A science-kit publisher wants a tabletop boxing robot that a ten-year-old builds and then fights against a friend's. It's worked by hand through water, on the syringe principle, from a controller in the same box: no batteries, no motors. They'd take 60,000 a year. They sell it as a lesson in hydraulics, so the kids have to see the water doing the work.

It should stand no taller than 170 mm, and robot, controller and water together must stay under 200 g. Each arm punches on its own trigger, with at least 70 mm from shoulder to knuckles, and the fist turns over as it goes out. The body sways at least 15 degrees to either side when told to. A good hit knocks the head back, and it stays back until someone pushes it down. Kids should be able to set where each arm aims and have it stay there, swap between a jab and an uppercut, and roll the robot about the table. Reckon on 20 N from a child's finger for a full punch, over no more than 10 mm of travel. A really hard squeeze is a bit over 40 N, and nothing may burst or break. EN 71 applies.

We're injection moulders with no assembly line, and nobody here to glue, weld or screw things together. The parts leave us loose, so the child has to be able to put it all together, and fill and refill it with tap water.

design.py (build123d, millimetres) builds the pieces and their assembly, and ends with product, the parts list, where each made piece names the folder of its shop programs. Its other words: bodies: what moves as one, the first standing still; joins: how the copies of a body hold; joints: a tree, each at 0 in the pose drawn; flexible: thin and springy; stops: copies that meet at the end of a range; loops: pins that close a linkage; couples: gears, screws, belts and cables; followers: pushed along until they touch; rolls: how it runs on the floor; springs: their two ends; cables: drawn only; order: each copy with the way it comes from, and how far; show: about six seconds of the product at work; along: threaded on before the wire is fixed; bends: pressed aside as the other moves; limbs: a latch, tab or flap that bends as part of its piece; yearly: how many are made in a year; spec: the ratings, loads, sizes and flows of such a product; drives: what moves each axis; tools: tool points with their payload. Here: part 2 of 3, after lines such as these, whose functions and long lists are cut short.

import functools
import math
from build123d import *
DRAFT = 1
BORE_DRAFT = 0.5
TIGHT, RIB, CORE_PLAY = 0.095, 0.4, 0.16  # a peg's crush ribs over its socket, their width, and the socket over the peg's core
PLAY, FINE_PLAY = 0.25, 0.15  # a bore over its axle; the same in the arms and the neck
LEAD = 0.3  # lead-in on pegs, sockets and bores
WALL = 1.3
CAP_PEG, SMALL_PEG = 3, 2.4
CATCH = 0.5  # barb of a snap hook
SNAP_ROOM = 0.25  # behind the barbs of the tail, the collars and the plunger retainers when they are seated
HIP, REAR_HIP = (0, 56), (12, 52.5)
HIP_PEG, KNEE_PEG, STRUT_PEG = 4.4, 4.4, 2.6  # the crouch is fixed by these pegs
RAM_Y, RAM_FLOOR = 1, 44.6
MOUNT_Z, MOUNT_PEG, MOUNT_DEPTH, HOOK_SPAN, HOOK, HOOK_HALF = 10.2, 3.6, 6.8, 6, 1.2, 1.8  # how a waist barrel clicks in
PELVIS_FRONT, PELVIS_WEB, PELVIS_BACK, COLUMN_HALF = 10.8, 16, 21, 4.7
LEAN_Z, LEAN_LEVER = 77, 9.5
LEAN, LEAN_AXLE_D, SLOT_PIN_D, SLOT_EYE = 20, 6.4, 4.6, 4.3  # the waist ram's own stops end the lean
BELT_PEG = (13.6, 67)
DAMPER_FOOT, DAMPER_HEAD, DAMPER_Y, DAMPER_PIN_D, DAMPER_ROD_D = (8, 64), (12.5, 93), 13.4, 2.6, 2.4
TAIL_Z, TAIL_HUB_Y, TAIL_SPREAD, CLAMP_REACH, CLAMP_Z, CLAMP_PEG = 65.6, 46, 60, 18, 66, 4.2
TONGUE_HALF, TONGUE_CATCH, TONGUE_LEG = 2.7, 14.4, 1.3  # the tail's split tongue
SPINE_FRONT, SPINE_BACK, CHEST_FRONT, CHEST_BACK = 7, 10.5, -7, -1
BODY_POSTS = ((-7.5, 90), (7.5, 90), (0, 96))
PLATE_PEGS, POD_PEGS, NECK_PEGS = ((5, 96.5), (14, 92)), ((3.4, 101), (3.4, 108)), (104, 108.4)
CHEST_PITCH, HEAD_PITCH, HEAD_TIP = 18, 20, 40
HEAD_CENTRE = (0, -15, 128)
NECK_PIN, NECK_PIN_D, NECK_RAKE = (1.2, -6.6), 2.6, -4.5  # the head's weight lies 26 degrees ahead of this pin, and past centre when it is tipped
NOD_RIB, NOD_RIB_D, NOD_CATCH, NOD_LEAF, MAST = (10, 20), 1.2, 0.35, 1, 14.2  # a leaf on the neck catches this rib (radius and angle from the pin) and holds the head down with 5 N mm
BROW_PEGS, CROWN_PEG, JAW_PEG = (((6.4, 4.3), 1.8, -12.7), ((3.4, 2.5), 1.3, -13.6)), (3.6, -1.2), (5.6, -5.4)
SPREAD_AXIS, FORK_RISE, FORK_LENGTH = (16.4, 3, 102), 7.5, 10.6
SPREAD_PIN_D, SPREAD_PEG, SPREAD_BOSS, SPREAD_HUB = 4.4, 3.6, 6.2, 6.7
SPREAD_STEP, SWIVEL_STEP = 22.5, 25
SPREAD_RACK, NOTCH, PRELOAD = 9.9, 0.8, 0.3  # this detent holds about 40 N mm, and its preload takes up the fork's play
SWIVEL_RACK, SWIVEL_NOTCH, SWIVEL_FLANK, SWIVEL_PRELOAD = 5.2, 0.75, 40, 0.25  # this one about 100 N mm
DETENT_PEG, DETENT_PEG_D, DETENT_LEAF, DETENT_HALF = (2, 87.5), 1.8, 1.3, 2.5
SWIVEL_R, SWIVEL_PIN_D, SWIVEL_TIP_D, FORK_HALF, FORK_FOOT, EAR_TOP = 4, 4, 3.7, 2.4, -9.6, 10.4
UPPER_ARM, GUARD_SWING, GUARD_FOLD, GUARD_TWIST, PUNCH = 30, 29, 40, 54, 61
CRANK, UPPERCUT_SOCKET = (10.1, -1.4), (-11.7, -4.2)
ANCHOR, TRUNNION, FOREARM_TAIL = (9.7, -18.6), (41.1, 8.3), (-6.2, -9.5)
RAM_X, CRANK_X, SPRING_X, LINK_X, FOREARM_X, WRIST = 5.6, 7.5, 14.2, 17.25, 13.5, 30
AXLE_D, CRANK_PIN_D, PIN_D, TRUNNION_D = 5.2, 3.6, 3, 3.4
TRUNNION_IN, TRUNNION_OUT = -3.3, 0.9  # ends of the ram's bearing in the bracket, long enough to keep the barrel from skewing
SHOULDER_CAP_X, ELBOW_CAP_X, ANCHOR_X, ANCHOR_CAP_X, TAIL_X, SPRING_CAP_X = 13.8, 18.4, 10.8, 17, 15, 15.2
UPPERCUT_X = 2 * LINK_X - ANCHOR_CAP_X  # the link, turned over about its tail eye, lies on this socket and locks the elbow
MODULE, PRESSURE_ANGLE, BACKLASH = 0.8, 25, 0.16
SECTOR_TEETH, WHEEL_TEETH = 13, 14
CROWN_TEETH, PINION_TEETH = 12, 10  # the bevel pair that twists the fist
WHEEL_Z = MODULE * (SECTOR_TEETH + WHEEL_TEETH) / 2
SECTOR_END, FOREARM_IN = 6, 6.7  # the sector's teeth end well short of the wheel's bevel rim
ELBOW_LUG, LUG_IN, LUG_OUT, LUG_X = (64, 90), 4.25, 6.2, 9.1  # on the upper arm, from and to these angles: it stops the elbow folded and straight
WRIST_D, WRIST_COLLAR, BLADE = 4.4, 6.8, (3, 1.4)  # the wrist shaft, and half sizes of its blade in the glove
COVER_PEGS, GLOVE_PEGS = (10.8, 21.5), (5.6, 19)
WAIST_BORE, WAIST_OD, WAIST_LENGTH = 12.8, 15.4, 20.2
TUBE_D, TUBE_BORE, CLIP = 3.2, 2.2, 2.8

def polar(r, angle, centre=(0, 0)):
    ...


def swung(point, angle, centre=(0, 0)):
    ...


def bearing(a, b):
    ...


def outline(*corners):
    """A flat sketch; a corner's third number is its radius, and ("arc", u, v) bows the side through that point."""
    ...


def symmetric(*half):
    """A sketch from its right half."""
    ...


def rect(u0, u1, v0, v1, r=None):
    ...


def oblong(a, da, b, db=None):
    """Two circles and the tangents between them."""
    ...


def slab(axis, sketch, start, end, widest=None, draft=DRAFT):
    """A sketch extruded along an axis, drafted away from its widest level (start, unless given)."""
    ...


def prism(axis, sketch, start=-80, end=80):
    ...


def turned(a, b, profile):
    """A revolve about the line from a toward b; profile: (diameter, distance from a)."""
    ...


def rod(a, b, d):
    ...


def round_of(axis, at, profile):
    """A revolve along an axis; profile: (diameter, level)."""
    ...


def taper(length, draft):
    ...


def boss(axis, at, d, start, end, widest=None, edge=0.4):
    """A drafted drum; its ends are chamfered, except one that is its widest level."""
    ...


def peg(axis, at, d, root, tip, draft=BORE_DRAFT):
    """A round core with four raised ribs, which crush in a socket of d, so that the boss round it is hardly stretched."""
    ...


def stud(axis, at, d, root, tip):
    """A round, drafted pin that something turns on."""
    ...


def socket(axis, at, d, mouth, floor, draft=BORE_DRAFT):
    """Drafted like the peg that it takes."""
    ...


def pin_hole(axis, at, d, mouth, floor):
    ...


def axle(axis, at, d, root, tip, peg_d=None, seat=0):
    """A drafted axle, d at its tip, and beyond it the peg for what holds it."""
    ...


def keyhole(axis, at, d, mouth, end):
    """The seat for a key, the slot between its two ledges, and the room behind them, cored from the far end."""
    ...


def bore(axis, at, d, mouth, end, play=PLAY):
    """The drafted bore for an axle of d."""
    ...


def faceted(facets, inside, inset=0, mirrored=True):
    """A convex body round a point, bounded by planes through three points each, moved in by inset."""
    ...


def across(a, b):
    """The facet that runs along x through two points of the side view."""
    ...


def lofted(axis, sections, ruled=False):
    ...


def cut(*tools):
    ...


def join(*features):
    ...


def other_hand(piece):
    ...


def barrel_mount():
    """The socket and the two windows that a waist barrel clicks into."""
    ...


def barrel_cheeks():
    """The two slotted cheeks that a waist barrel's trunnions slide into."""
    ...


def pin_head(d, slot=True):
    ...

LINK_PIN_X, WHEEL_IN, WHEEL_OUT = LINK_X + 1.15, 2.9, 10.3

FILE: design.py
def make_neck_pin():
    with BuildPart() as pin:
        join(pin_head(4, False), peg("X", (0, 0), NECK_PIN_D, 0, 2.4, 0), stud("X", (0, 0), NECK_PIN_D - 0.05, 2.1, 8.8))
    return pin.part


# Pelvis


def mirrored(at):
    return [at, (-at[0], *at[1:])]


WAIST_RAM = Pos(0, RAM_Y, RAM_FLOOR)


def make_pelvis():
    front, back, part = PELVIS_FRONT, PELVIS_BACK, PELVIS_WEB
    with BuildPart() as pelvis:
        join(slab("Y", symmetric((COLUMN_HALF, 46.6), (COLUMN_HALF, LEAN_Z + 2.2), (2.2, LEAN_Z + COLUMN_HALF)), front, back, part))
        join(slab("Y", symmetric((8, 48), (13, 50), (15, 58), (15.2, 68), (13.4, 70), (4, 69)), part, 18.6))
        join(slab("Y", rect(-14.6, 14.6, 49.5, 55.5), front, 17, part), rod((-15.2, *REAR_HIP), (15.2, *REAR_HIP), 5.6).intersect(prism("X", rect(0, REAR_HIP[0], 0, 99))).solid() - prism("Z", rect(-10, 10, 0, 30)))
        join(*(cheek.moved(WAIST_RAM) for cheek in barrel_cheeks()))
        for side in (-1, 1):
            join(slab("Y", outline((side * 12.4, 65.4), (side * 15.3, 65.4), (side * 15.3, 68.2), (side * 13.6, 70.1), (side * 12.9, 70.1)), front, 17, part), slab("Y", rect(side * 12.6, side * 14.6, 55, 59.4), front, 17, part))
            join(slab("Y", rect(side * 14.4, side * 15.2, 49.4, 55.6), front, 17, REAR_HIP[0]), peg("X", REAR_HIP, HIP_PEG, side * 15, side * 19.4))
            cut(slab("Y", rect(side * 5.4, side * 10.4, 51, 54.2, 0.6), 19, 12.4))
        for at in mirrored(BELT_PEG):
            join(peg("Y", at, 1.8, front + 0.2, front - 3))
        for at in mirrored(DAMPER_FOOT):
            join(boss("Y", at, 4.4, 16.2, DAMPER_Y + 2.3, edge=0), stud("Y", at, DAMPER_PIN_D, 16, DAMPER_Y - 2.2))
        cut(bore("Y", (0, LEAN_Z), LEAN_AXLE_D, front, back), *(hole.moved(WAIST_RAM) for hole in barrel_mount()))
        cut(slab("Y", rect(-3.2, 3.2, 47.8, 61.7, 0.6), back + 1, front + MOUNT_DEPTH), slab("Y", rect(-3.2, 3.2, 70, 72.2, 0.6), back + 1, front + 2))
        tongue = TONGUE_HALF + 0.1
        cut(slab("Y", rect(-tongue, tongue, TAIL_Z - tongue, TAIL_Z + tongue), back + 0.1, TONGUE_CATCH - 0.1, draft=0.5))
        cut(slab("Y", rect(-tongue - CATCH - 0.1, tongue + CATCH + 0.1, TAIL_Z - tongue - 0.1, TAIL_Z + tongue + 0.1), front - 0.1, TONGUE_CATCH, draft=0.5))
    return pelvis.part


BELT = [
    ((0, -10.7, 60), (8.6, -7.9, 60), (0, -10.7, 63)),
    ((8.6, -7.9, 60), (13.6, -2.2, 60), (8.6, -7.9, 63)),
    ((13.6, -2.2, 60), (15.3, 4, 60), (13.6, -2.2, 63)),
    ((15.3, 4, 60), (15.5, 10.8, 60), (15.3, 4, 63)),
    ((0, -10.7, 63.6), (8.6, -7.9, 63.8), (0, -9.6, 65)),
    ((8.6, -7.9, 63.6), (13.6, -2.2, 64.2), (8, -6.2, 65.7)),
    ((13.6, -2.2, 64), (15.3, 4, 65.8), (12, -1, 66.8)),
    ((15.3, 4, 65.8), (15.5, 10.8, 68.2), (13.2, 4, 68.1)),
    ((0, -10.7, 60.4), (8.6, -7.9, 61.4), (0, -9.7, 56.8)),
    ((0, -10, 57), (12.8, -10, 62.3), (0, 10, 56.4)),
    across((1, 67.3), (11, 70)),
    across((PELVIS_FRONT, 0), (PELVIS_FRONT, 1)),
]


def make_belt():
    with BuildPart() as belt:
        join(faceted(BELT, (0, 2, 63)))
        for side in (-1, 1):
            lug = slab("Y", outline((side * 10.3, 64), (side * 12.8, 64), (side * 12.8, 46), (side * 11.4, 46), (side * 10.3, 49.5)), -7, PELVIS_FRONT, HIP[0])
            join(lug.intersect(prism("X", outline((-3, 65), (-3.2, 61), (-5.6, 57), (-5.4, 52), (-1, 46), (1, 46), (6.2, 52), (6.6, 57), (PELVIS_FRONT, 62), (PELVIS_FRONT, 65)))).solid())
            join(peg("X", HIP, HIP_PEG, side * 12.5, side * 17.2), stud("X", (HIP[0], 50.8), 4.2, side * 11, side * 8))
            join(slab("Y", rect(side * 7.4, side * 9.4, 61.6, 65), -5.6, -9).intersect(faceted(BELT, (0, 2, 63), -0.5)).solid())
        join(slab("Y", rect(-0.7, 0.7, 60.4, 64.4), -9.4, -11.1))
        r = WAIST_OD / 2 + 1.8
        cut(prism("Z", outline((-10.8, 12), (-10.6, RAM_Y), (-r, RAM_Y), ("arc", 0, RAM_Y - r), (r, RAM_Y), (10.6, RAM_Y), (10.8, 12)), 54, 75) - prism("Y", symmetric((12, 50), (12, 61), (10.2, 61), (10.2, 53), (9.9, 53), (9.9, 50)), -9, 13))
        cut(*(socket("Y", at, 1.8, PELVIS_FRONT, 7) for at in mirrored(BELT_PEG)))
    return belt.part


def branch(side):
    """Origin on the tail's hub, y along one branch."""
    return Pos(0, TAIL_HUB_Y, 0) * Rot(0, 0, -side * TAIL_SPREAD)


def make_tail():
    back, level, barb = PELVIS_BACK, TAIL_Z, TONGUE_CATCH - SNAP_ROOM
    with BuildPart() as tail:
        stem = slab("Z", symmetric((4.4, back), (4.4, back + 2), (1.7, back + 4), (1.7, TAIL_HUB_Y)), 54, 72, level)
        join(stem.intersect(prism("X", outline((back, 55), (back, 69.6), (30, 71), (TAIL_HUB_Y, 71), (TAIL_HUB_Y, 63.6), (33, 63.6), (25, 55)))).solid())
        join(boss("Z", (0, TAIL_HUB_Y), 7.4, 63, 72.6, level, 0.9))
        for side in (-1, 1):
            leg = ((-TONGUE_LEG, back + 0.4), (-TONGUE_LEG, barb - 2.2), (-0.2, barb - 2.2), (CATCH, barb - 0.6), (CATCH, barb), (0, barb), (0, back + 0.4))
            join(slab("Z", outline(*((side * (TONGUE_HALF + v), y) for v, y in leg)), level - TONGUE_HALF, level + TONGUE_HALF, level, 0.5))
            join(slab("Z", rect(-1.5, 1.5, 2, CLAMP_REACH - 5), 63.6, 71, level).moved(branch(side)))
            cradle = slab("Z", rect(-2.3, 2.3, CLAMP_REACH - 6.4, CLAMP_REACH + 6.2, 1), 60, 68.4, level)
            join(cradle.intersect(prism("X", outline((CLAMP_REACH - 7, 63.8), (CLAMP_REACH - 2, 61), (CLAMP_REACH + 2, 61), (CLAMP_REACH + 7, 64.4), (CLAMP_REACH + 7, 69), (CLAMP_REACH - 7, 69)))).solid().moved(branch(side)))
            cut(prism("X", oblong((CLAMP_REACH, CLAMP_Z - 1), TUBE_D + 0.2, (CLAMP_REACH, 72), TUBE_D + 0.5), -3, 3).moved(branch(side)))
            cut(*(socket("Z", (0, CLAMP_REACH + k * CLAMP_PEG), 1.8, 68.4, 65).moved(branch(side)) for k in (-1, 1)), prism("Z", rect(-3, 3, CLAMP_REACH - 6.8, 30), 68.4, 75).moved(branch(side)))
        cut(boss("Z", (0, TAIL_HUB_Y), 4, 62, 70.8), prism("Z", rect(-4, 4, TAIL_HUB_Y - 0.4, TAIL_HUB_Y + 0.4), 72.2, 73))
    return tail.part


def make_tube_clamp():
    with BuildPart() as clamp:
        join(slab("Z", rect(-2.4, 2.4, -6.4, 6.2, 1), 0, 1.6), slab("Z", rect(-1.5, 1.5, -5, 5.6, 0.6), 1, 4.2), prism("Z", rect(-1.3, 1.3, 5, 6.5), 0, 3))
        join(slab("Z", rect(-1.2, 1.2, 5, 8.4, 1), 2.9, 4.1), *(peg("Z", (0, k * CLAMP_PEG), 1.8, 0.2, -3) for k in (-1, 1)))
        join(slab("Z", rect(-2.2, 2.2, -1.3, 1.3), 0.2, -2.2))  # flattens the tube by 0.3, so that it can tow the robot
    return clamp.part


DAMPER = math.dist(DAMPER_FOOT, DAMPER_HEAD)


def damper_bore():
    return bore("Z", (0, 0), DAMPER_ROD_D - 0.1, 14, 2.7)


def make_damper_sleeve():
    with BuildPart() as sleeve:
        join(boss("Y", (0, 0), 5.2, -2.1, 2.1, 0), round_of("Z", (0, 0), [(3.6, 2), (3.6, 3.5), (4.6, 4.2), (4.6, 13.6), (4.2, 14)]))
        cut(socket("Y", (0, 0), DAMPER_PIN_D + PLAY, 2.1, -3), damper_bore())
    return sleeve.part


def make_damper_rod():
    with BuildPart() as stem:
        join(boss("Y", (0, 0), 5.2, -2.1, 2.1, 0), round_of("Z", (0, 0), [(DAMPER_ROD_D - 2 * LEAD, -22), (DAMPER_ROD_D, LEAD - 22), (DAMPER_ROD_D, -2)]))
        cut(socket("Y", (0, 0), DAMPER_PIN_D + PLAY, -2.1, 3))
    return stem.part


# Torso
SPREAD_AT, FORK_BACK, FORK_FRONT = (SPREAD_AXIS[0], SPREAD_AXIS[2]), -0.6, 2.9
LEAN_CAP_Y = PELVIS_BACK + 0.15


def fork_stop():
    """The rib that the left fork's lower arm meets at one end of its swing, and its notched sector at the other."""
    low, high = FORK_RISE, FORK_RISE + 2 * SPREAD_STEP
    return outline(*(corner for r, way in ((8.4, 1), (6, -1)) for corner in (swung((-r, FORK_BACK), high, SPREAD_AT), ("arc", *polar(r, 254, SPREAD_AT)), swung((FORK_BACK, -r), low, SPREAD_AT))[::way]))


def make_spine():
    front, back, pin, lean = SPINE_FRONT, SPINE_BACK, (-LEAN_LEVER, LEAN_Z), (0, LEAN_Z)
    with BuildPart() as spine:
        join(slab("Y", symmetric((2.2, 72.2), (5.2, 75), (5.6, 81.6), (9.6, 86.4), (15, 89.6), (19.2, 90.6), (19.2, 104), (15, 108.4), (11.6, 111.4), (7.6, 111.6), (4, 112)), front, back))
        for side in (-1, 1):  # room for the brackets when the arms are spread and turned out
            cut(prism("Y", outline((side * 9.6, 114), (side * 9.6, 107.6), (side * 14, 104.6), (side * 20, 101), (side * 20, 114)), front + 1.4, back + 1))
        join(slab("Y", outline((-3, 74.2), (-LEAN_LEVER, 74.2), (-LEAN_LEVER, 79.8), (-4, 84)), front, back - 0.4), boss("Y", pin, SLOT_PIN_D + 3, 3.4, back, front), axle("Y", lean, LEAN_AXLE_D, back - 0.5, LEAN_CAP_Y))
        for at in BODY_POSTS:
            join(boss("Y", at, 4.8, front + 0.5, CHEST_BACK))
            cut(socket("Y", at, SMALL_PEG, CHEST_BACK, back - 1.6))
        seat = SPREAD_AXIS[1] + DETENT_HALF
        shoulder = [slab("Y", fork_stop(), front + 0.2, 1.4, draft=0.5), boss("Y", SPREAD_AT, SPREAD_BOSS, front + 0.5, 5.7, edge=0), axle("Y", SPREAD_AT, SPREAD_PIN_D, 6, 0.3, SPREAD_PEG, 4)]
        shoulder += [boss("Y", DETENT_PEG, 3, front + 0.2, seat, edge=0), peg("Y", DETENT_PEG, DETENT_PEG_D, seat + 0.2, seat - 4.4)]
        shoulder += [stud("Y", DAMPER_HEAD, DAMPER_PIN_D, back - 0.2, DAMPER_Y + 2), boss("Y", DAMPER_HEAD, 4.4, back - 0.2, DAMPER_Y - 2.3, edge=0)]
        shoulder += [turned((3, 8.6, 110), (8, 8.6, 117), [(3, 0), (3, 3), (3.8, 3.4), (3.8, 6.6), (2.6, 7.4)])]
        join(*shoulder, *(s.mirror(Plane.YZ) for s in shoulder))
        cut(keyhole("Y", pin, SLOT_PIN_D, 3.4, back + 0.5), keyhole("Y", lean, CAP_PEG, LEAN_CAP_Y, front - 0.5), *(socket("Y", at, SMALL_PEG, back, front - 0.1) for p in POD_PEGS for at in mirrored(p)))
    return spine.part


def make_detent_spring():
    """A yoke with two leaves, whose noses press into the notches of the shoulder forks"""
    (x, z), (u, v), y = SPREAD_AT, DETENT_PEG, SPREAD_AXIS[1]
    tip, face, root = x - SPREAD_RACK + NOTCH + PRELOAD, x - SPREAD_RACK - 0.5, u + 2.5
    nose = tip - face
    with BuildPart() as spring:
        join(slab("Y", symmetric((u + 1, v - 1.9), (root, v - 0.6), (root, v + 1.9), (face, z - nose), (tip, z), (face, z + nose), (face - DETENT_LEAF, z + nose), (face - DETENT_LEAF, z - nose), (root - DETENT_LEAF, v + 1.9, 0.5)), y + DETENT_HALF, y - DETENT_HALF, draft=0.5))
        cut(*(socket("Y", at, DETENT_PEG_D, y + DETENT_HALF, y - DETENT_HALF - 0.1) for at in mirrored(DETENT_PEG)))
    return spring.part


def make_chest_frame():
    front, back = CHEST_FRONT, CHEST_BACK

    def wings(w):
        return symmetric((0, 86.4 + w), (5 + w / 2, 86.4 + w), (8 + w / 2, 84 + w), (15.6 - w / 2, 84 + w), (19.2 - w, 88 + w / 2), (19.2 - w, 96), (20 - w, 99), (20 - w, 104 - w / 3), (17.4 - w / 2, 108 - w), (12.6, 110.8 - w), (4, 111.6 - w))

    with BuildPart() as frame:
        join(slab("Y", wings(0), back, front, draft=4))
        cut(slab("Y", wings(1.5), back, front + 1.6, draft=4))
        join(slab("Y", rect(-1.6, 1.6, 87.4, 100.6, 0.6), front + 0.4, -11.4), slab("Y", rect(-2.6, 2.6, 101.8, 110.6), front + 1, -3.4))
        for side in (-1, 1):
            window = outline((side * 13.2, 106.6, 0.6), (side * 11.6, 108.2, 0.6), (side * 5.6, 103.6, 0.6), (side * 6.8, 99.6, 0.6), (side * 12.2, 99.6, 0.6))
            join(slab("Y", Face(window.outer_wire().offset_2d(1.2)), front + 1, back - 0.8), slab("Y", rect(side * 13, side * 16, 99.8, 104.8), front + 1, back - 1))
            cut(slab("Y", window, front - 0.1, back - 2) - boss("Y", (side * 8.8, 102.4), 3.2, back - 1, front + 2.4))
        for at in mirrored(SPREAD_AT):
            join(boss("Y", at, SPREAD_BOSS, front + 1, 0.3, edge=0), boss("Y", at, 4, front + 0.2, front - 0.5))
            cut(socket("Y", at, SPREAD_PEG, 0.3, front + 1.6))
        for at in BODY_POSTS:
            join(boss("Y", at, 4, front + 1, back, edge=0), peg("Y", at, SMALL_PEG, back - 0.2, back + 3.6))
        for at in (at for p in PLATE_PEGS for at in mirrored(p)):
            join(boss("Y", at, 4.8, front + 1, front + 3.4))
            cut(socket("Y", at, 2, front, 0))
        cut(*(socket("Y", (0, z), SMALL_PEG - taper(front - NECK_FRONT, BORE_DRAFT), front, 0) for z in NECK_PEGS))
    return frame.part


@functools.cache
def make_left_chest_plate():
    pitched = Pos(0, -15.6, 92.5) * Rot(CHEST_PITCH, 0, 0)

    def breast(back):
        plan = outline((-1, back), ("arc", 8, back + 0.1), (16.4 - back / 3, back + 1.7), (22.4 - back, back / 2 + 8.6), (22.4 - back, 30), (-1, 30))
        return prism("Z", plan, -20, 20).moved(pitched)

    with BuildPart() as plate:
        shape = outline((0.8, 85.6, 0.8), (0.8, 97.6), (2.2, 101), (2.2, 105.6, 1.8), (6.8, 105.6, 1.8), (8.2, 102.6), (16.5, 102.2), (21, 98.6), (21.3, 92.5), (20.4, 89), (16.5, 86.4), (8, 85.4))
        join(slab("Y", shape, CHEST_FRONT - 0.2, -24).intersect(breast(0)).solid())
        collar = slab("Y", outline((1.3, 96), (2.7, 101), (2.7, 105.1, 1.4), (6.5, 105.1, 1.4), (7.7, 102.2), (6.2, 97.4)), -12, -24)
        join(collar.intersect(prism("X", outline((-16.6, 96), (-20.2, 103), (-19.4, 105.4), (-14, 105.4), (-14, 96)))).solid())
        cut(breast(1.7), slab("Y", rect(18.6, 19.9, 92.4, 97.6, 0.5), -20, -5))
        for at in PLATE_PEGS:
            join(boss("Y", at, 3.4, -20, CHEST_FRONT, edge=0).intersect(breast(1)).solid(), peg("Y", at, 2, CHEST_FRONT - 0.2, CHEST_FRONT + 3))
    return plate.part


def make_right_chest_plate():
    return other_hand(make_left_chest_plate())


POD_RIM = 0.2
KEEPER_Y, KEEPER, KEEPER_TOP = DAMPER_Y + 2.3, 1.5, 97.4  # the rib under a pod that keeps the damper rod's eye on its stud
POD = [  # it narrows to the rear, where the brackets pass
    ((9.3, 12, 100), (9.3, 12, 110), (5.4, 25, 100)),
    ((3.4, 10.5, 100), (3.4, 10.5, 110), (13, 10.8, 100)),
    ((3.4, 10.5, 100), (3.4, 10.5, 110), (0, 10.6, 100)),
    ((1, 27.5, 100), (1, 27.5, 110), (13, 27, 100)),
    ((1, 12, 116.4), (1, 20, 116.4), (13, 12, 116)),
    ((1, 12, 96.4), (1, 20, 96.4), (13, 12, 96.8)),
    ((1, 23, 116.4), (1, 27.5, 111.8), (13, 22.6, 116)),
    ((1, 23, 96.4), (1, 27.5, 101.8), (13, 22.6, 96.8)),
    ((9.3, 12, 113.4), (6.6, 21, 113.4), (7, 12, 116.2)),
    ((5.6, 24.4, 100), (5.6, 24.4, 110), (2.8, 27.4, 100)),
]


@functools.cache
def make_left_back_pod():
    inside, dish = (4, 17, 108), (18, 105)
    with BuildPart() as pod:
        join(faceted(POD, inside, mirrored=False))
        cut(faceted(POD, inside, WALL, False) - round_of("X", dish, [(8.6, 3.7), (11.4, 10)]), round_of("X", dish, [(6.6, 5), (9.2, 10)]), prism("Z", rect(-60, POD_RIM, -60, 90), 0, 200))
        cut(*(boss("X", (y, 111.6), 1.4, 10, x, edge=0) for y, x in ((21, 6.3), (14, 8.4))))
        cut(*(prism("X", oblong(a, 0.9, b), 0, 12) - faceted(POD, inside, 0.35, False) for a, b in (((23.6, 110.4), (22.2, 108.8)), ((23.6, 101.8), (22.6, 102.6)))))
        join(*(peg("Y", at, SMALL_PEG, SPINE_BACK + 0.3, SPINE_FRONT + 0.3) for at in POD_PEGS))
        join(slab("X", rect(KEEPER_Y, KEEPER_Y + KEEPER, DAMPER_HEAD[1], KEEPER_TOP), POD_RIM, DAMPER_HEAD[0] + DAMPER_PIN_D / 2, draft=0.5))
        along_keeper = pod.edges().filter_by(Axis.X, tolerance=3).filter_by_position(Axis.Y, KEEPER_Y - 0.1, KEEPER_Y + KEEPER + 0.1)
        fillet(along_keeper.filter_by_position(Axis.Z, DAMPER_HEAD[1] + 1, KEEPER_TOP - 0.5), WALL / 2)
    return pod.part


def make_right_back_pod():
    return other_hand(make_left_back_pod())


HEAD = Pos(HEAD_CENTRE) * Rot(HEAD_PITCH, 0, 0)
HEAD_HINGE = swung(NECK_PIN, HEAD_PITCH, HEAD_CENTRE[1:])
NECK_FRONT, NECK_POST = CHEST_FRONT - 2, 4.2

def make_neck():
    rake = HEAD_PITCH + NECK_RAKE
    with BuildPart() as neck:
        root = polar(9.8, rake - 90, HEAD_HINGE)
        join(slab("X", oblong(HEAD_HINGE, NECK_POST, (root[0], root[1])), -2.1, 2.1, 0), boss("X", HEAD_HINGE, 5.6, -2.15, 2.15, 0))
        join(slab("X", outline((NECK_FRONT, 101.8), (NECK_FRONT, 111.4), (root[0], root[1] + 1), (root[0] - 2.6, root[1]), (-12.6, 108), (-11.6, 101.8)), -2, 2, 0))
        (r, angle), (y, z) = NOD_RIB, HEAD_HINGE
        face, at = r - NOD_RIB_D / 2, angle + HEAD_PITCH
        nose = [polar(face - 0.3, at + 2), polar(face + NOD_CATCH, at - 4.8), polar(face - 0.35, at - 10.2), polar(face - 0.3 - NOD_LEAF, at - 10.6)]
        mast = [(1.1, 2), (-2.5, 0.8), (-2.5, 6.8), (-1, MAST), (3, MAST), *nose, polar(face - 0.3 - NOD_LEAF, at + 4), (2.2, MAST - 1.3), (1.1, MAST - 1.3)]
        join(slab("X", outline(*((y + u, z + v) for u, v in mast)), -1.6, 1.6, 0, 0.5))
        join(slab("X", outline(*(swung(p, HEAD_PITCH, HEAD_HINGE) for p in ((-1, 4.8), (0.44, 4.4), (0.98, 6.4), (-0.4, 6.8)))), -4.4, 4.4, 0, 0.5))  # forward stop, which the carrier's lugs rest on
        join(*(peg("Y", (0, z), SMALL_PEG, NECK_FRONT - 0.3, CHEST_FRONT + 3.2) for z in NECK_PEGS))
        cut(pin_hole("X", HEAD_HINGE, NECK_PIN_D - 0.1 + FINE_PLAY, 2.15, -3))
    return neck.part


def make_neck_struts():
    y = CHEST_FRONT - 1
    with BuildPart() as struts:
        join(slab("Y", symmetric((2.4, 101.8), (3.4, 106), (5.4, 109), (4.2, 111), (0, 110.4)), NECK_FRONT, CHEST_FRONT, y))
        for side in (-1, 1):
            join(turned((side * 3.8, y, 109.4), (side * 7, y, 116), [(1.9, 0), (1.9, 2.9), (3.6, 3.2), (3.6, 6.4), (2.8, 6.8)]))
        cut(*(socket("Y", (0, z), SMALL_PEG, NECK_FRONT, 0) for z in NECK_PEGS))
    return struts.part


# Head: built upright about its centre
HEAD_SEAM, CROWN_TAIL, BROW_FRONT = 3.5, 12.8, -12.8
MASK = [
    across((-13.7, 7), (-12.4, -15)),
    ((2.4, -13.7, 7), (2.4, -12.4, -15), (8.3, -11.6, 7)),
    ((8.3, -11.4, 3), (8.2, -10.9, -6), (11.9, -5.5, 5)),
    ((11.9, -5.5, 5), (12.5, 3.5, 5), (12.2, 3.5, -4)),
    ((11.7, -3, -7.4), (12.2, 3.5, -6.8), (8.5, -7.5, -14)),
    ((8.2, -10.9, -9), (6.8, -10.9, -15), (8.8, -7, -14)),
    ((11.9, -6, 10), (12.4, 3.5, 11.2), (8.4, 3.5, 15.5)),
    ((11.9, -5.8, 9.5), (8.4, -5.4, 14.3), (8.3, -11.5, 8.6)),
    across((-5.5, 14.3), (3.5, 15.4)),
    across((-14, 7.1), (-5.5, 14.3)),
]
EYE = ((2.6, 0.7), (4.3, -0.3), (8.2, 0.3), (9.2, 2.4), (10.4, 2.6), (10.2, -0.9), (8.3, -1.4), (4, -1.7))
BROW = ((1.1, 1.9), (8.1, 7), (8.1, 3.4), (2.2, 0.9))


@functools.cache
def mask(inset):
    return faceted(MASK, (0, -3, 0), inset)


def jaw_line(gap=0):
    """Seen from the front: all that belongs to the jaw."""
    return symmetric((0, -4.3 + gap), (2.6 + gap, -4.3 + gap), (4.1 + gap, -8 + gap), (7.3 - gap, -8.8 + gap), (8.4 - gap, -4.4 + gap), (14, -3.6 + gap), (14, -50))


def both_sides(corners):
    return [outline(*corners), outline(*((-x, z) for x, z in corners))]


def crown_sockets():
    return [socket("Z", at, 2, 15.1, 11.8) for at in mirrored(CROWN_PEG)]


def make_face():
    with BuildPart() as face:
        join(mask(0))
        cut(mask(WALL) - slab("Y", rect(-5.6, 5.6, 11.8, 20), -12, 5), prism("X", rect(HEAD_SEAM, 60, -60, 60)), slab("Y", jaw_line(PLAY), -16, 5, 5, 0.6))
        for side in (-1, 1):  # barbs that catch in the carrier's ears
            join(prism("Z", outline((side * 11.6, 0.8), (side * 13.2, 0.8), (side * 13.2, 1.7), (side * 12.5, HEAD_SEAM), (side * 11.6, HEAD_SEAM)), -1, 4.6))
        cut(*(prism("Y", Face(eye.outer_wire().offset_2d(PLAY / 2, kind=Kind.INTERSECTION)), -16, 0) for eye in both_sides(EYE)))
        cut(*(prism("Y", Face(Wire.make_circle(d / 2)).moved(Pos(*at)), -16, 0) for spot, d, _ in BROW_PEGS for at in mirrored(spot)))
        for at in mirrored(JAW_PEG):
            join(boss("Y", at, 3.2, -12.4, -9.6, edge=0).intersect(mask(WALL / 2)).solid(), peg("Y", at, SMALL_PEG, -9.9, -5))
        cut(*crown_sockets())
    return face.part


def make_jaw():
    with BuildPart() as jaw:
        join((mask(0) - mask(WALL)).intersect(slab("Y", jaw_line(), -16, 5, 5, 0.6)).solid())
        liner = prism("Y", symmetric((0, -6.4), (10.6, -6.4), (10.6, 2.9), (9, 2.9), (8, 1), (0, 1)), -14, -3)
        join(liner.intersect(mask(WALL + 0.25) - mask(2.7).moved(Pos(0, 0.2, 0))).solid())
        join(*liner.intersect(slab("Y", jaw_line(0.05), -16, 5, 5, 0.6) & (mask(1) - mask(1.8))).solids())
        for eye in both_sides((*EYE[:3], *EYE[-2:])):
            join(prism("Y", Face(eye.outer_wire().offset_2d(-PLAY / 2, kind=Kind.INTERSECTION)), -16, -3).intersect(mask(0) - mask(WALL + 0.5)).solid())
        shelf = slab("Y", rect(-13, -6.2, NECK_PIN[1] - 1, NECK_PIN[1] + 0.4), -12, HEAD_SEAM - 0.2, draft=0.5)  # lies over the neck pin's head and keeps the pin in
        join(shelf.intersect(mask(WALL + 0.25)).solid(), shelf.intersect(slab("Y", jaw_line(0.05), -16, 5, 5, 0.6) & mask(1)).solid())
        for at in mirrored(JAW_PEG):
            join(boss("Y", at, 5.6, -10.6, -5).intersect(mask(WALL + 0.25)).solid())
            cut(boss("Y", at, 3.7, -13, -9.6, edge=0), socket("Y", at, SMALL_PEG - 0.01, -9.6, -4.5))
        cut(prism("X", outline((-16, -15), (-9, -14.8), (-3, -10.6), (HEAD_SEAM, -9.6), (HEAD_SEAM, 30), (60, 30), (60, -60), (-16, -60))))
    return jaw.part


@functools.cache
def make_left_brow():
    with BuildPart() as brow:
        join(prism("Y", outline(*BROW), -16, -8).intersect(mask(-1.05) - mask(-0.02)).solid())
        join(*(peg("Y", at, d, root, root + 2.6, 0) for at, d, root in BROW_PEGS))
    return brow.part


def make_right_brow():
    return other_hand(make_left_brow())


CROWN = [
    ((8.4, 0, 14), (7.2, 0, 20), (8.4, 5, 14)),
    ((0, -15, 7), (0, -14.6, 16.6), (8.3, -12.1, 9.6)),
    ((3.3, -13.7, 16.6), (6.9, -8.4, 19.2), (8.4, -12, 9.6)),
    across((-15, 8.4), (-13.6, 16.8)),
]


def make_crown():
    def crest(w):
        side = outline((-16, 0), (-16, 15.6 - w), ("arc", -8, 19.5 - w), (2.4, 21 - w), ("arc", 8.6 - w / 2, 18.6 - w), (13.6 - w, 12 - w / 2), (14 - w, 0))
        return faceted(CROWN, (0, 0, 14), w).intersect(prism("X", side)).solid()

    with BuildPart() as crown:
        join(crest(0))
        join(slab("Z", rect(-3.2, 3.2, -13.55, -12.4), 16.2, 17.8))  # lip on the crest's front edge
        cut(crest(WALL))
        for at in mirrored(CROWN_PEG):
            join(boss("Z", at, 3.4, 22, 14, edge=0).intersect(crest(0.6)).solid())
        cut(prism("X", outline((-16.4, 5.15), (-5.5, 14.4), (HEAD_SEAM, 15.5), (8, 14.9), (11.5, 13.3), (12, CROWN_TAIL), (15, CROWN_TAIL), (15, -5), (-16.4, -5))))
        join(*(peg("Z", at, 2, 15.4, 12) for at in mirrored(CROWN_PEG)))
    return crown.part


SKULL = [(HEAD_SEAM + 0.1, 12.6, 15.3, -9.6), (8, 12.1, 14.5, -8.4), (11.5, 11, 12.7, -6), (13.8, 9, 10, -2.8), (14.8, 7, 7.4, 0)]  # y, half width, top, bottom


def ear_window(side):
    return prism("X", rect(0.7, HEAD_SEAM + 0.1, -1.2, 4.8), side * 12.6, side * 15)


def neck_pin_hole(side):
    return pin_hole("X", NECK_PIN, NECK_PIN_D, side * 4.4, 0)


def make_head_carrier():
    def skull(w):
        rows = [(y - (w * k / 4 if k else w / 10), half - w, top - w, low + w) for k, (y, half, top, low) in enumerate(SKULL)]
        return lofted("Y", [(y, symmetric((0.68 * half, low), (half, low + 0.17 * (top - low)), (half, top - 0.17 * (top - low)), (0.68 * half, top))) for y, half, top, low in rows])

    y, z = NECK_PIN
    with BuildPart() as carrier:
        join(skull(0))
        cut(skull(WALL))
        for side in (-1, 1):
            ear = slab("Y", outline((side * 12.7, -3), (side * 13.5, -3), (side * 13.9, -2.4), (side * 13.9, 6), (side * 13.5, 6.6), (side * 12.7, 6.6)), HEAD_SEAM + 0.1, -1)
            join(ear, slab("Y", outline((side * 11.6, -3), (side * 13.5, -3), (side * 13.9, -2.4), (side * 13.9, 6), (side * 13.5, 6.6), (side * 11.6, 6.6)), HEAD_SEAM + 0.1, 5.8))
            cut(ear_window(side))
            lug = slab("Y", rect(side * 2.25, side * 4.5, z - 3.2, 1), 15, y - 3, draft=0.5)
            join(lug.intersect(prism("X", outline((y, z - 2.8), ("arc", y - 2.8, z), (y, z + 2.8), (y + 1.2, 0.6), (13.9, 0.6), (13.2, -2.6), (11, -5.6), (7.6, -7.8), (HEAD_SEAM + 0.1, z - 2.9)))).solid())
        rib = polar(*NOD_RIB, NECK_PIN)
        join(prism("X", oblong(rib, NOD_RIB_D, (rib[0] + 4, rib[1]), NOD_RIB_D + 0.2), -2.6, 2.6).intersect(skull(WALL / 2)).solid())
        tipped = NECK_RAKE + HEAD_TIP - 90
        cut(prism("X", outline(swung((0, NECK_POST / 2), tipped, NECK_PIN), swung((14, NECK_POST / 2), tipped, NECK_PIN), (y, -20), (y, z)), -2.24, 2.24))
        cut(*(neck_pin_hole(side) for side in (-1, 1)))
    return carrier.part


# Shoulders and arms
LEAF, LEAF_HEEL, LEAF_HALF, LEAF_ROOT, RACK_TOP = 1.05, 1.65, 3.3, 7.6, -2.4  # the swivel's detent: a leaf that tapers from its heel
LEAF_X = FORK_LENGTH - SWIVEL_RACK - PLAY - LEAF


def ear_holes():
    return [pin_hole("Z", (FORK_LENGTH, 0), d + FINE_PLAY, side * EAR_TOP, side * 4.7) for side, d in ((1, SWIVEL_PIN_D + 0.15), (-1, SWIVEL_TIP_D - 0.05))]


def swivel_seat(side):
    return pin_hole("Z", (0, 0), SWIVEL_PIN_D, side * 4.5, side * 1.5)


def make_shoulder_fork():
    x, leaf, flank = FORK_LENGTH, LEAF_X + LEAF, math.degrees(NOTCH / SPREAD_RACK)
    heel, tip = LEAF_X - 0.15, x - SWIVEL_RACK + SWIVEL_NOTCH + SWIVEL_PRELOAD
    nose = (tip - leaf + 0.2) * math.tan(math.radians(SWIVEL_FLANK))
    notches = [180 - FORK_RISE - k * SPREAD_STEP for k in (2, 1, 0)]
    rim = [corner for a in notches for corner in (("arc", *polar(SPREAD_RACK, a - SPREAD_STEP / 2)), polar(SPREAD_RACK, a - flank), polar(SPREAD_RACK - NOTCH, a), polar(SPREAD_RACK, a + flank))]
    with BuildPart() as fork:
        join(boss("Y", (0, 0), SPREAD_HUB, -2.5, 2.5, 0, 0.2), slab("Y", outline((0, FORK_BACK), (0, SPREAD_RACK), *rim, (-SPREAD_RACK, FORK_BACK)), -1.5, 1.5, 0))
        join(slab("Y", outline((-3.8, FORK_BACK - 0.4), (FORK_FRONT, FORK_BACK - 0.4), (FORK_FRONT, -5), (x, -5), (x, FORK_FOOT), (FORK_BACK, FORK_FOOT), (FORK_BACK, -5.6), (-3.4, -4.2)), -FORK_HALF, FORK_HALF, 0), slab("Y", outline((FORK_BACK, 2), (FORK_FRONT, 1.4), (FORK_FRONT, 9), (FORK_BACK, 9)), -FORK_HALF, FORK_HALF, 0))
        join(slab("Y", outline((FORK_BACK, LEAF_ROOT), (heel, LEAF_ROOT), (LEAF_X, -4), (leaf, -4), (heel + LEAF_HEEL, LEAF_ROOT), (x, LEAF_ROOT), (x, EAR_TOP - 0.2), (FORK_BACK, EAR_TOP - 0.2)), -LEAF_HALF, LEAF_HALF, 0, 0.5))
        join(prism("Z", outline((leaf - 0.2, -nose), (tip, 0), (leaf - 0.2, nose)), -3.9, RACK_TOP + 0.4))
        join(*(round_of("Z", (x, 0), [(7, side * 4.7), (7, side * (EAR_TOP - 0.5)), (6, side * EAR_TOP)]) for side in (-1, 1)))
        cut(socket("Y", (0, 0), SPREAD_PIN_D + 0.35, 2.5, -3), *ear_holes())
    return fork.part


BRACKET_IN, BRACKET_MID, BRACKET_OUT = -3.3, -2, -0.6


@functools.cache
def make_left_bracket():
    low, high, mid = BRACKET_IN, BRACKET_OUT, BRACKET_MID
    chord = lambda s, v: swung((-s, v), 4, TRUNNION)
    stop = (FORK_HALF - BRACKET_IN * math.sin(math.radians(SWIVEL_STEP))) / math.cos(math.radians(SWIVEL_STEP))
    with BuildPart() as bracket:
        join(rod((0, 0, -4.5), (0, 0, 4.5), 2 * SWIVEL_R), slab("X", rect(-3.9, 3.9, -4.5, 4.5, 1), 0, 4.2))
        join(slab("X", outline((2.6, 3), (2.6, -4.4), (stop, -4.4), (stop, -8), (6, -18.6), (13, -17.6), (10.6, -4), (13.6, 2.4), chord(1, -3.4), chord(1, 3.4), chord(30, 3.4), (stop + 1, 4.4)), low, high, mid))
        join(slab("X", outline((-2.6, -0.4), (-2.6, -4.4), (-stop, -4.4), (-stop, -7), (-6.8, -7), (-6.8, -2.6)), low, 1.5, mid))  # swivel stop
        gusset = slab("X", outline((3, 1.6), (11.4, 3.4), (11.4, 5.4), (3, 3.8)), mid, 4)
        join(gusset.intersect(prism("Z", outline((mid, 2), (3.6, 2), (3.6, 3.6), (high - 0.2, 11.2), (mid, 11.2)))).solid())
        join(boss("X", TRUNNION, 7.6, TRUNNION_IN, TRUNNION_OUT, mid, 0.6), boss("X", ANCHOR, 7.6, low, ANCHOR_X, mid, 0.7), axle("X", (0, 0), AXLE_D, 4, SHOULDER_CAP_X))
        for k in range(5):
            s, up = 8.4 + 4.4 * k, (-1) ** k
            cut(prism("X", outline(chord(s - 2.3, up * 1.7), chord(s + 2.3, up * 1.7), chord(s, -up * 1.5)), -4, 0))
        cut(prism("X", outline((6.4, 1.2), (10, 1.2), (8, -3)), -4, 0), keyhole("X", ANCHOR, PIN_D, ANCHOR_X, 4), boss("X", ANCHOR, 4.6, low - 0.5, 5))
        cut(bore("X", TRUNNION, TRUNNION_D, TRUNNION_OUT, TRUNNION_IN, FINE_PLAY))
        for s in (13, 24):
            join(boss("X", chord(s, 3.2), 3.4, mid, 0.2))
            cut(boss("X", chord(s, 3.2), 1.5, 0.5, -1.4, edge=0))
        flank = math.degrees(SWIVEL_NOTCH * math.tan(math.radians(SWIVEL_FLANK)) / SWIVEL_RACK)
        rack = [polar(r, 180 + k * SWIVEL_STEP + a) for k in (-1, 0, 1) for r, a in ((SWIVEL_RACK, -flank), (SWIVEL_RACK - SWIVEL_NOTCH, 0), (SWIVEL_RACK, flank))]
        join(prism("Z", outline((-2, 3), polar(SWIVEL_RACK, 142), *rack, polar(SWIVEL_RACK, 218), (-2, -3)), -4.3, RACK_TOP))
        cut(keyhole("X", (0, 0), CAP_PEG, SHOULDER_CAP_X, 2), slab("X", rect(-1.9, 1.9, -1.8, 1.8), -6, 2.4, draft=0.5), swivel_seat(1), swivel_seat(-1))
    return bracket.part


def make_right_bracket():
    return other_hand(make_left_bracket())


def flank(teeth, radius):
    """Half the angle that an involute tooth takes at a radius."""
    pitch, alpha = MODULE * teeth / 2, math.radians(PRESSURE_ANGLE)
    here = math.acos(min(pitch * math.cos(alpha) / radius, 1))
    return math.degrees((math.pi * MODULE / 2 - BACKLASH / 2) / (2 * pitch) + math.tan(alpha) - alpha - math.tan(here) + here)


def tooth(teeth, angle, addendum=1, dedendum=1.25):
    """The corners of one tooth, from root to root."""
    pitch = MODULE * teeth / 2
    root, base, tip = pitch - dedendum * MODULE, pitch * math.cos(math.radians(PRESSURE_ANGLE)), pitch + addendum * MODULE
    at = lambda r, side: polar(r, angle + side * flank(teeth, r))
    radial = lambda side: [at(root, side)] * (root < base)
    return [*radial(-1), at(max(root, base), -1), ("arc", *at(pitch, -1)), at(tip, -1), at(tip, 1), ("arc", *at(pitch, 1)), at(max(root, base), 1), *radial(1)]


def spur(teeth, first, count=None):
    corners = [c for k in range(count or teeth) for c in tooth(teeth, first + 360 * k / teeth)]
    return outline(*corners, *[polar(MODULE * teeth / 2 - 1.1, first + 180 * (count - 1) / teeth + 180 + a) for a in (-45, 0, 45)] if count else corners[:0])


def bevel(teeth, mate, first, tip_r, back):
    """Straight bevel teeth on their root cone, with the apex at the origin and the gear on +z."""
    cone, r = math.atan2(teeth, mate), MODULE * teeth / 2
    virtual, heel = teeth / math.cos(cone), MODULE * mate / 2
    face = outline(*tooth(virtual, 0), *(polar(MODULE * (virtual / 2 - 1.8), a * 110 / virtual) for a in (1, -1)))
    face = face.moved(Plane((r, 0, heel), x_dir=(math.cos(cone), 0, -math.sin(cone)), z_dir=(math.sin(cone), 0, math.cos(cone))).location * Pos(-MODULE * virtual / 2, 0))
    one = Solid.make_loft([face.outer_wire().scale(k, about=(0, 0, 0)) for k in (0.72, 1.5)], ruled=True)
    root = (r - 1.2 * MODULE * math.cos(cone), heel + 1.2 * MODULE * math.sin(cone))
    body = round_of("Z", (0, 0), [(2 * root[0] * k, root[1] * k) for k in (0.7, 1.6)]).fuse(*(one.moved(Rot(0, 0, first + 360 * k / teeth)) for k in range(teeth)))
    return body.intersect(round_of("Z", (0, 0), [(2 * tip_r - taper(back, DRAFT), 0), (2 * tip_r, back)])).solid()


@functools.cache
def make_left_upper_arm():
    elbow, dome, level = (0, -UPPER_ARM), (0, 2.4), CRANK_X
    with BuildPart() as arm:
        join(round_of("X", dome, [(19.2, 4.8), (19, 7.5), (18.8, 8.5), (11.2, 12.4)]) - prism("X", outline((2, 0), (-1, 13), (14, 13), (14, -14), (-14, -14), (-14, 1)), 0, level))
        plate = slab("X", outline((CRANK[0], CRANK[1] - 2), (5, -10.5), (3.8, -15), (3.8, -UPPER_ARM), (-3.8, -UPPER_ARM), (-3.8, -19), (-5, -13), (-11.6, -6.6), (-9, 0), (8, 0)), 0, 10.4, 2.6)
        join(plate.intersect(prism("Y", outline((level, 1), (level, -8.8), (0, -13.8), (0, -31), (2.6, -31), (2.6, -15.4), (10.2, -11.2), (10.2, 1)))).solid())
        cut(round_of("X", dome, [(16.4, 4), (16, 8.3), (10.4, 11)]))
        join(slab("X", rect(1.4, 3.5, -25, -12.6), 2, 6.6))
        join(boss("X", (0, 0), 7.9, 4.4, SHOULDER_CAP_X - 0.15, 11), boss("X", CRANK, 6.6, level, 11.5), boss("X", UPPERCUT_SOCKET, 5.7, level, UPPERCUT_X))
        join(boss("X", elbow, 11.2, -1.2, 2.6, 2.6), slab("X", spur(SECTOR_TEETH, 90 + GUARD_FOLD - 180 / SECTOR_TEETH, 7).moved(Pos(*elbow)), 2.6, SECTOR_END, draft=0.6))
        join(boss("X", elbow, 7.2, 5, FOREARM_IN - 0.1, edge=0), axle("X", elbow, AXLE_D, 6, ELBOW_CAP_X))
        first, last = ELBOW_LUG
        join(slab("X", outline(*(polar(r, a, elbow) for r, a in ((LUG_IN + 0.1, first), (LUG_OUT, first), (LUG_OUT, last), (LUG_IN + 0.1, last)))), 2, LUG_X, draft=0.5))
        cut(boss("X", polar(4.9, 90 + GUARD_FOLD, elbow), 0.7, -1.4, -0.9, edge=0))  # timing mark, for the wheel's
        cut(bore("X", (0, 0), AXLE_D, 4.4, SHOULDER_CAP_X, FINE_PLAY), bore("X", CRANK, CRANK_PIN_D, level, SPRING_X - 1, FINE_PLAY), keyhole("X", UPPERCUT_SOCKET, PIN_D, UPPERCUT_X, level - 0.5))
        cut(boss("X", elbow, 8.4, -1.6, 1.2), keyhole("X", elbow, CAP_PEG, ELBOW_CAP_X, 1))
    return arm.part


def make_right_upper_arm():
    return other_hand(make_left_upper_arm())


PINION_BACK, WRIST_PEG, WRIST_SEAT = 19.6, 3.6, 3.7
PINION_R, PINION_TOE, PINION_HEEL, PINION_ROOM = 4.6, 3.1, 6.2, 0.4  # the teeth's tips, their two ends from the wheel's axis, and the room that the forearm leaves round them
WRIST_FLAT = WRIST_PEG / 2 * math.sin(math.radians(45))


def make_elbow_wheel():
    with BuildPart() as wheel:
        join(slab("X", spur(WHEEL_TEETH, 90), WHEEL_IN + 0.3, 6.9, draft=0.6), boss("X", (0, 0), 5.6, 4, WHEEL_IN, edge=0))
        join(bevel(CROWN_TEETH, PINION_TEETH, 0, 5.3, FOREARM_X - 6.8).moved(Plane((FOREARM_X, 0, 0), x_dir=(0, 0, 1), z_dir=(-1, 0, 0)).location))
        cut(bore("X", (0, 0), PIN_D, WHEEL_IN, 11, FINE_PLAY), boss("X", (0, 0), 5.6, 12, WHEEL_OUT, edge=0))
        cut(boss("X", (0, -4), 1.2, WHEEL_IN, WHEEL_IN + 0.8, edge=0))  # timing mark: in guard it points at the elbow
    return wheel.part


def make_wrist_pinion():
    with BuildPart() as pinion:
        join(bevel(PINION_TEETH, CROWN_TEETH, 0, PINION_R, PINION_HEEL).moved(Pos(0, 0, WHEEL_Z)), boss("Z", (0, 0), 5.8, WHEEL_Z + 6, PINION_BACK))
        join(slab("Z", rect(-0.45, 0.45, 2.4, 3.3), WHEEL_Z + 6, PINION_BACK - 0.6))  # timing mark: in guard it points at the forearm's
        cut(prism("Z", outline((WRIST_FLAT, WRIST_FLAT), ("arc", 0, -WRIST_PEG / 2), (-WRIST_FLAT, WRIST_FLAT)), PINION_BACK - WRIST_SEAT - 0.2, PINION_BACK + 1))
    return pinion.part


def make_wrist_shaft():
    wide, thick = BLADE
    with BuildPart() as shaft:
        join(round_of("Z", (0, 0), [(WRIST_D, PINION_BACK), (WRIST_D, WRIST - 0.45), (WRIST_D + 0.6, WRIST - 0.15), (WRIST_COLLAR, WRIST - 0.15), (WRIST_COLLAR, WRIST + 1.6)]))
        join(peg("Z", (0, 0), WRIST_PEG, PINION_BACK + 0.1, PINION_BACK - WRIST_SEAT, 0) - prism("Z", rect(-3, 3, WRIST_FLAT + TIGHT / 4, 3)))
        join(slab("Y", rect(-wide, wide, WRIST + 0.6, WRIST + GLOVE_PEGS[0] + 3, 0.8), -thick, thick, 0))
        cut(pin_hole("Y", (0, WRIST + GLOVE_PEGS[0]), SMALL_PEG + FINE_PLAY, -thick, 2))
    return shaft.part


ELBOW = polar(UPPER_ARM, -90 - GUARD_SWING)
TAIL_PIN = swung(FOREARM_TAIL, GUARD_FOLD - GUARD_SWING, ELBOW)
LINK = math.dist(ANCHOR, TAIL_PIN)


def elbow_opening(punch):
    """How far the link unfolds the elbow at a punch angle."""
    elbow, crank = polar(UPPER_ARM, -90 - GUARD_SWING - punch), math.hypot(*FOREARM_TAIL)
    base = math.dist(elbow, ANCHOR)
    tail = bearing(elbow, ANCHOR) - math.degrees(math.acos((base**2 + crank**2 - LINK**2) / (2 * base * crank)))
    return tail - bearing(ELBOW, TAIL_PIN) + punch


ELBOW_SWING = elbow_opening(PUNCH)


def wrist_bearing(side=1):
    return bore("Z", (side * FOREARM_X, 0), WRIST_D, WRIST - 0.25, PINION_BACK + 0.1, FINE_PLAY)


@functools.cache
def make_left_forearm():
    x, web, wheel = FOREARM_X, 16.5, (0, WHEEL_Z)
    with BuildPart() as arm:
        join(boss("X", (0, 0), 8, FOREARM_IN, ELBOW_CAP_X - 0.1, x, 0.2), boss("X", FOREARM_TAIL, 6.6, 8.4, TAIL_X, x), boss("X", wheel, 5.3, WHEEL_OUT + 0.1, 18.2, web))
        join(slab("X", outline((-2, 0), (-6, 2.6), (-6.2, 19), (-5.3, 19), (-5.3, 3.8), (-2, 2.2)), web, 9.4))
        join(slab("X", oblong((0, 0), 4, FOREARM_TAIL), 9.4, 13.4, x), slab("X", outline((-2, -1), (-6.6, 2), (-7.1, 19), (-4, 22), (-4, 20.4), (-5.5, 18.4), (-5.5, 3.6), (-2, 2)), 9, 18, x))
        join(slab("X", outline((-5.9, 2.4), (3.2, 0), (4.8, 8), (4.8, 18), (4.2, 21), (-4, 21), (-5.9, 19)), web, 18), slab("X", rect(-4.3, 4.3, PINION_BACK + 0.1, WRIST - 0.25, 0.6), 8.8, 18.2, x))
        folded, straight = ELBOW_LUG[1] - GUARD_FOLD, ELBOW_LUG[0] - GUARD_FOLD - ELBOW_SWING
        for face, back, end in ((folded, 1, web + 0.5), (straight, -1, 12)):  # the two ribs that the upper arm's lug meets
            join(slab("X", outline(*(polar(r, face + back * a) for r, a in ((3.4, 0), (LUG_OUT - 0.3, 0), (LUG_OUT - 0.4, 10), (3.4, 42)))), FOREARM_IN + 0.3, end, end, 0.5))
        cut(boss("X", (polar(5.8, 90 + GUARD_TWIST)[1], PINION_BACK + 1.3), 0.8, 8.5, 9.2, edge=0))  # timing mark
        sill = WHEEL_Z + PINION_TOE - PINION_ROOM
        cut(prism("X", rect(-5.4, 3.5, sill, PINION_BACK + 0.3), 15.6, 20), slab("X", rect(-2.7, 2.7, 22.2, 27.4, 0.6), 19, 8))
        cut(rod((x, 0, sill), (x, 0, WHEEL_Z + PINION_HEEL + PINION_ROOM), 2 * (PINION_R + PINION_ROOM)))  # the pinion's teeth pass the window's edge
        join(peg("Y", (x, COVER_PEGS[0]), SMALL_PEG, -6, -9.6), peg("Y", (x, COVER_PEGS[1] + 2.6), 2, -4, -6.4))
        cut(bore("X", (0, 0), AXLE_D, FOREARM_IN, ELBOW_CAP_X, FINE_PLAY), keyhole("X", wheel, PIN_D, WHEEL_OUT + 0.1, 19), keyhole("X", FOREARM_TAIL, PIN_D, TAIL_X, 8), boss("X", FOREARM_TAIL, 4.4, 8, 10))
        cut(wrist_bearing())
    return arm.part


def make_right_forearm():
    return other_hand(make_left_forearm())


COVER_RIM = -2.4
COVER = [
    ((6.3, 0, 0), (6.1, -10, 0), (6.3, 0, 10)),
    ((6.3, 0, 18), (6.1, -10, 18), (6.1, 0, 30)),
    across((-8.2, -4), (-9.9, 9.2)),
    across((-9.9, 9.2), (-9.9, 12.2)),
    across((-9.9, 12.2), (-7, 29.6)),
    across((0, -5.7), (-8, -5.4)),
    across((-6.4, -5.5), (-8.3, -3.6)),
    ((6.3, 0, -2.8), (6.1, -10, -2.6), (3.8, 0, -5.7)),
]


@functools.cache
def make_left_forearm_cover():
    def hood(inset):
        body = faceted(COVER, (0, -4, 10), inset)
        return (body if inset > 0 else body.fillet(1.1 - inset, [e for e in body.edges() if e.bounding_box().max.Y < 0])).moved(Pos(FOREARM_X, 0, 0))

    x = FOREARM_X
    with BuildPart() as cover:
        join(hood(0), boss("Y", (x, COVER_PEGS[0]), 5, -8.8, -10.7))
        for z, spans in ((23.2, ((-8, -3), (1.4, 8))), (26, ((-8, 8),)), (28.9, ((-8, -2), (2, 8)))):
            join(*(slab("Y", rect(x + a, x + b, z - 0.65, z + 0.65), 2, -11, draft=0.5).intersect(hood(-0.6)).solid() for a, b in spans))
        cut(hood(1.2), prism("X", outline((-4.2, -9), (-4.2, 4), (COVER_RIM, 6), (COVER_RIM, 18), (0.6, 21), (0.6, 29.7), (-12, 29.6), (-12, 70), (70, 70), (70, -9))))
        for z in (6.2, 9.4, 12.6):
            join(prism("Z", outline((x + 5.6, -7.6), (x + 11.2, -4.6, 1), (x + 11.2, 0.6, 0.6), (x + 5.6, 0.6)), z - 0.6, z + 0.6).intersect(slab("Y", rect(0, 30, z - 0.58, z + 0.58), COVER_RIM, -9, draft=0.6).fuse(prism("Y", rect(0, 30, 0, 30), COVER_RIM, 1))).solid())
        join(slab("Y", rect(x + 5.4, x + 8.4, 6, 12.8), COVER_RIM, -3.8))
        join(boss("Y", (x, COVER_PEGS[0]), 4.6, -9, -6.9, edge=0), boss("Y", (x, COVER_PEGS[1] + 2.6), 4, -7.2, -4.4, edge=0))
        cut(socket("Y", (x, COVER_PEGS[0]), SMALL_PEG, -6.9, -11), socket("Y", (x, COVER_PEGS[1] + 2.6), 2, -4.4, -6.7))
        cut(rod((5, 0, WHEEL_Z), (9, 0, WHEEL_Z), 11.4), prism("Y", rect(9.1, 13.7, -9, -3), 0, -6.8))
    return cover.part


def make_right_forearm_cover():
    return other_hand(make_left_forearm_cover())


GLOVE = [(0.2, 6.1, 6.3, 6.1), (4.5, 7.5, 7.6, 8.4), (9.5, 8.7, 8.5, 9.7), (15, 9.5, 8.1, 10.2), (20.5, 9.6, 6.4, 9.4), (25, 9, 3.8, 6.2)]  # z, half width, depth of the back, of the palm


def glove_half(side, w):
    """The back (side -1) or the palm (1) of the glove, or with a wall w the room in it."""
    sections = []
    for z, half, *depths in GLOVE:
        half, deep, rim = half - w, side * (depths[side > 0] - w), -side * bool(w)
        bevel_y, bevel_x = deep - side * (1.8 - w / 2), half - 1.7 + w / 2
        sections.append((z, outline((half, rim), (half - 0.35, bevel_y, 0.8), (bevel_x, deep - side * 0.4, 0.8), ("arc", 0, deep), (-bevel_x, deep - side * 0.4, 0.8), (0.35 - half, bevel_y, 0.8), (-half, rim))))
    return lofted("Z", sections).intersect(slab("Y", rect(-15, 15, 0.3 + w, 24.9 - w), -side * bool(w), side * 14)).solid()


def glove_eye(side):
    """Half of the ring that the knuckle guard ends in."""
    ring = turned((-8, 0, 17.4), (-9, 0, 17.4), [(4.4, 0), (4.4, 2.3), (3.8, 2.6), (2.2, 2.6), (1.6, 2.2)])
    return ring.intersect(prism("Z", rect(-20, 20, 0, side * 20))).solid()


@functools.cache
def make_left_glove_back():
    with BuildPart() as glove:
        join(glove_half(-1, 0))
        guard = slab("Y", symmetric((10.2, 15), (10.2, 24, 1), (8.8, 25.8, 1)), 0, -9, draft=2)
        join(guard.intersect(prism("X", outline((0, 15.2), (-2.2, 16.4), (-7.2, 21.2), (-6.9, 23), (-3.2, 26.2), (0, 26.2)))).solid())
        join(slab("Y", rect(2.4, 4.8, 5, 13, 0.4), -6.6, -10.2).intersect(prism("X", outline((-6, 4), (-8.3, 4), (-9.5, 14), (-6, 14)))).solid())
        join(slab("Y", rect(2, 5.2, 12.2, 13.4), -7.4, -9.8), slab("Y", rect(2, 5.2, 4.6, 5.8), -6.8, -8.9), glove_eye(-1))
        cut(glove_half(-1, WALL), rod((0, 0, -1), (0, 0, 2), WRIST_COLLAR + 0.15))
        for z, seat, draft in zip(GLOVE_PEGS, (-BLADE[1], 0), (0, BORE_DRAFT)):  # the first peg is the cross pin of the wrist shaft, whose blade lies between the bosses
            join(boss("Y", (0, z), 3.8, -9, seat, edge=0).intersect(glove_half(-1, WALL / 2)).solid(), peg("Y", (0, z), SMALL_PEG, seat - 0.2, 4.6, draft=draft))
    return glove.part


def make_right_glove_back():
    return other_hand(make_left_glove_back())


FINGERS = [
    ((8.7, 0, 12), (8.4, 12, 12), (8.95, 0, 22)),
    across((0, 24.8), (7.4, 24.5)),
    across((7.4, 24.5), (13.6, 19)),
    across((13.6, 19), (12.4, 11.2)),
    across((12.4, 11.2), (0, 9.6)),
]


@functools.cache
def make_left_glove_palm():
    def fingers(inset):
        body = faceted(FINGERS, (0, 5, 17), inset)
        body = body if inset else body.fillet(1.4, [e for e in body.edges() if e.bounding_box().max.Y > 4])
        return body.intersect(prism("Z", rect(-20, 20, -1 if inset else 0.5, 20))).solid()

    with BuildPart() as glove:
        join(glove_half(1, 0), fingers(0))
        thumb = slab("Y", outline((5.4, 3), (10.4, 7, 2), (11.4, 16.4, 2), (7.6, 17.4)), 0, 9, draft=4)
        join(thumb.intersect(prism("X", outline((0, 0), (5, 0), (8.4, 9, 3), (8.4, 20), (0, 20)))).solid())
        join(glove_eye(1))
        cut(glove_half(1, WALL), fingers(WALL), rod((0, 0, -1), (0, 0, 2), WRIST_COLLAR + 0.15))
        for z, seat, draft, roof in zip(GLOVE_PEGS, (BLADE[1], 0), (0, BORE_DRAFT), (glove_half(1, 0.6), fingers(0.6))):
            join(boss("Y", (0, z), 4.8, 15, seat, edge=0).intersect(roof).solid())
            cut(socket("Y", (0, z), SMALL_PEG, seat, 8 if draft else 5, draft))
    return glove.part


def make_right_glove_palm():
    return other_hand(make_left_glove_palm())


LINK_BAR_X = 14.8


def make_link():
    """Its tail eye is the same from both sides, so that it can be turned over for the uppercut."""
    end, half, land = (0, LINK), LINK_X - TAIL_X - 0.1, LINK_PIN_X - LINK_X - 0.15
    with BuildPart() as link:
        join(boss("X", (0, 0), 7.4, ANCHOR_X + 0.15, ANCHOR_CAP_X - 0.15, LINK_BAR_X + 0.2), boss("X", end, 7.2, LINK_X - half, LINK_X + half, 16))
        join(turned((LINK_BAR_X, 0, 0), (LINK_BAR_X, 0, 1), [(4, 3), (4, 13)]), turned((LINK_BAR_X, 0, 11), (17, 0, LINK - 3), [(3.2, 0), (3.2, LINK - 13.4)]))
        cut(bore("X", (0, 0), PIN_D, ANCHOR_X + 0.15, ANCHOR_CAP_X, FINE_PLAY), prism("X", Face(Wire.make_circle((PIN_D + FINE_PLAY) / 2)).moved(Pos(*end))))
        cut(*(boss("X", end, 5.2, LINK_X + side * (half + 0.4), LINK_X + side * land, edge=0) for side in (-1, 1)))
    return link.part

# Controller: the grips are built about their pivot, the base about its middle
GRIP_OUT, GRIP_IN, CONTROLLER_WALL, BASE_WALL = 10.4, -6, 2, 2.4
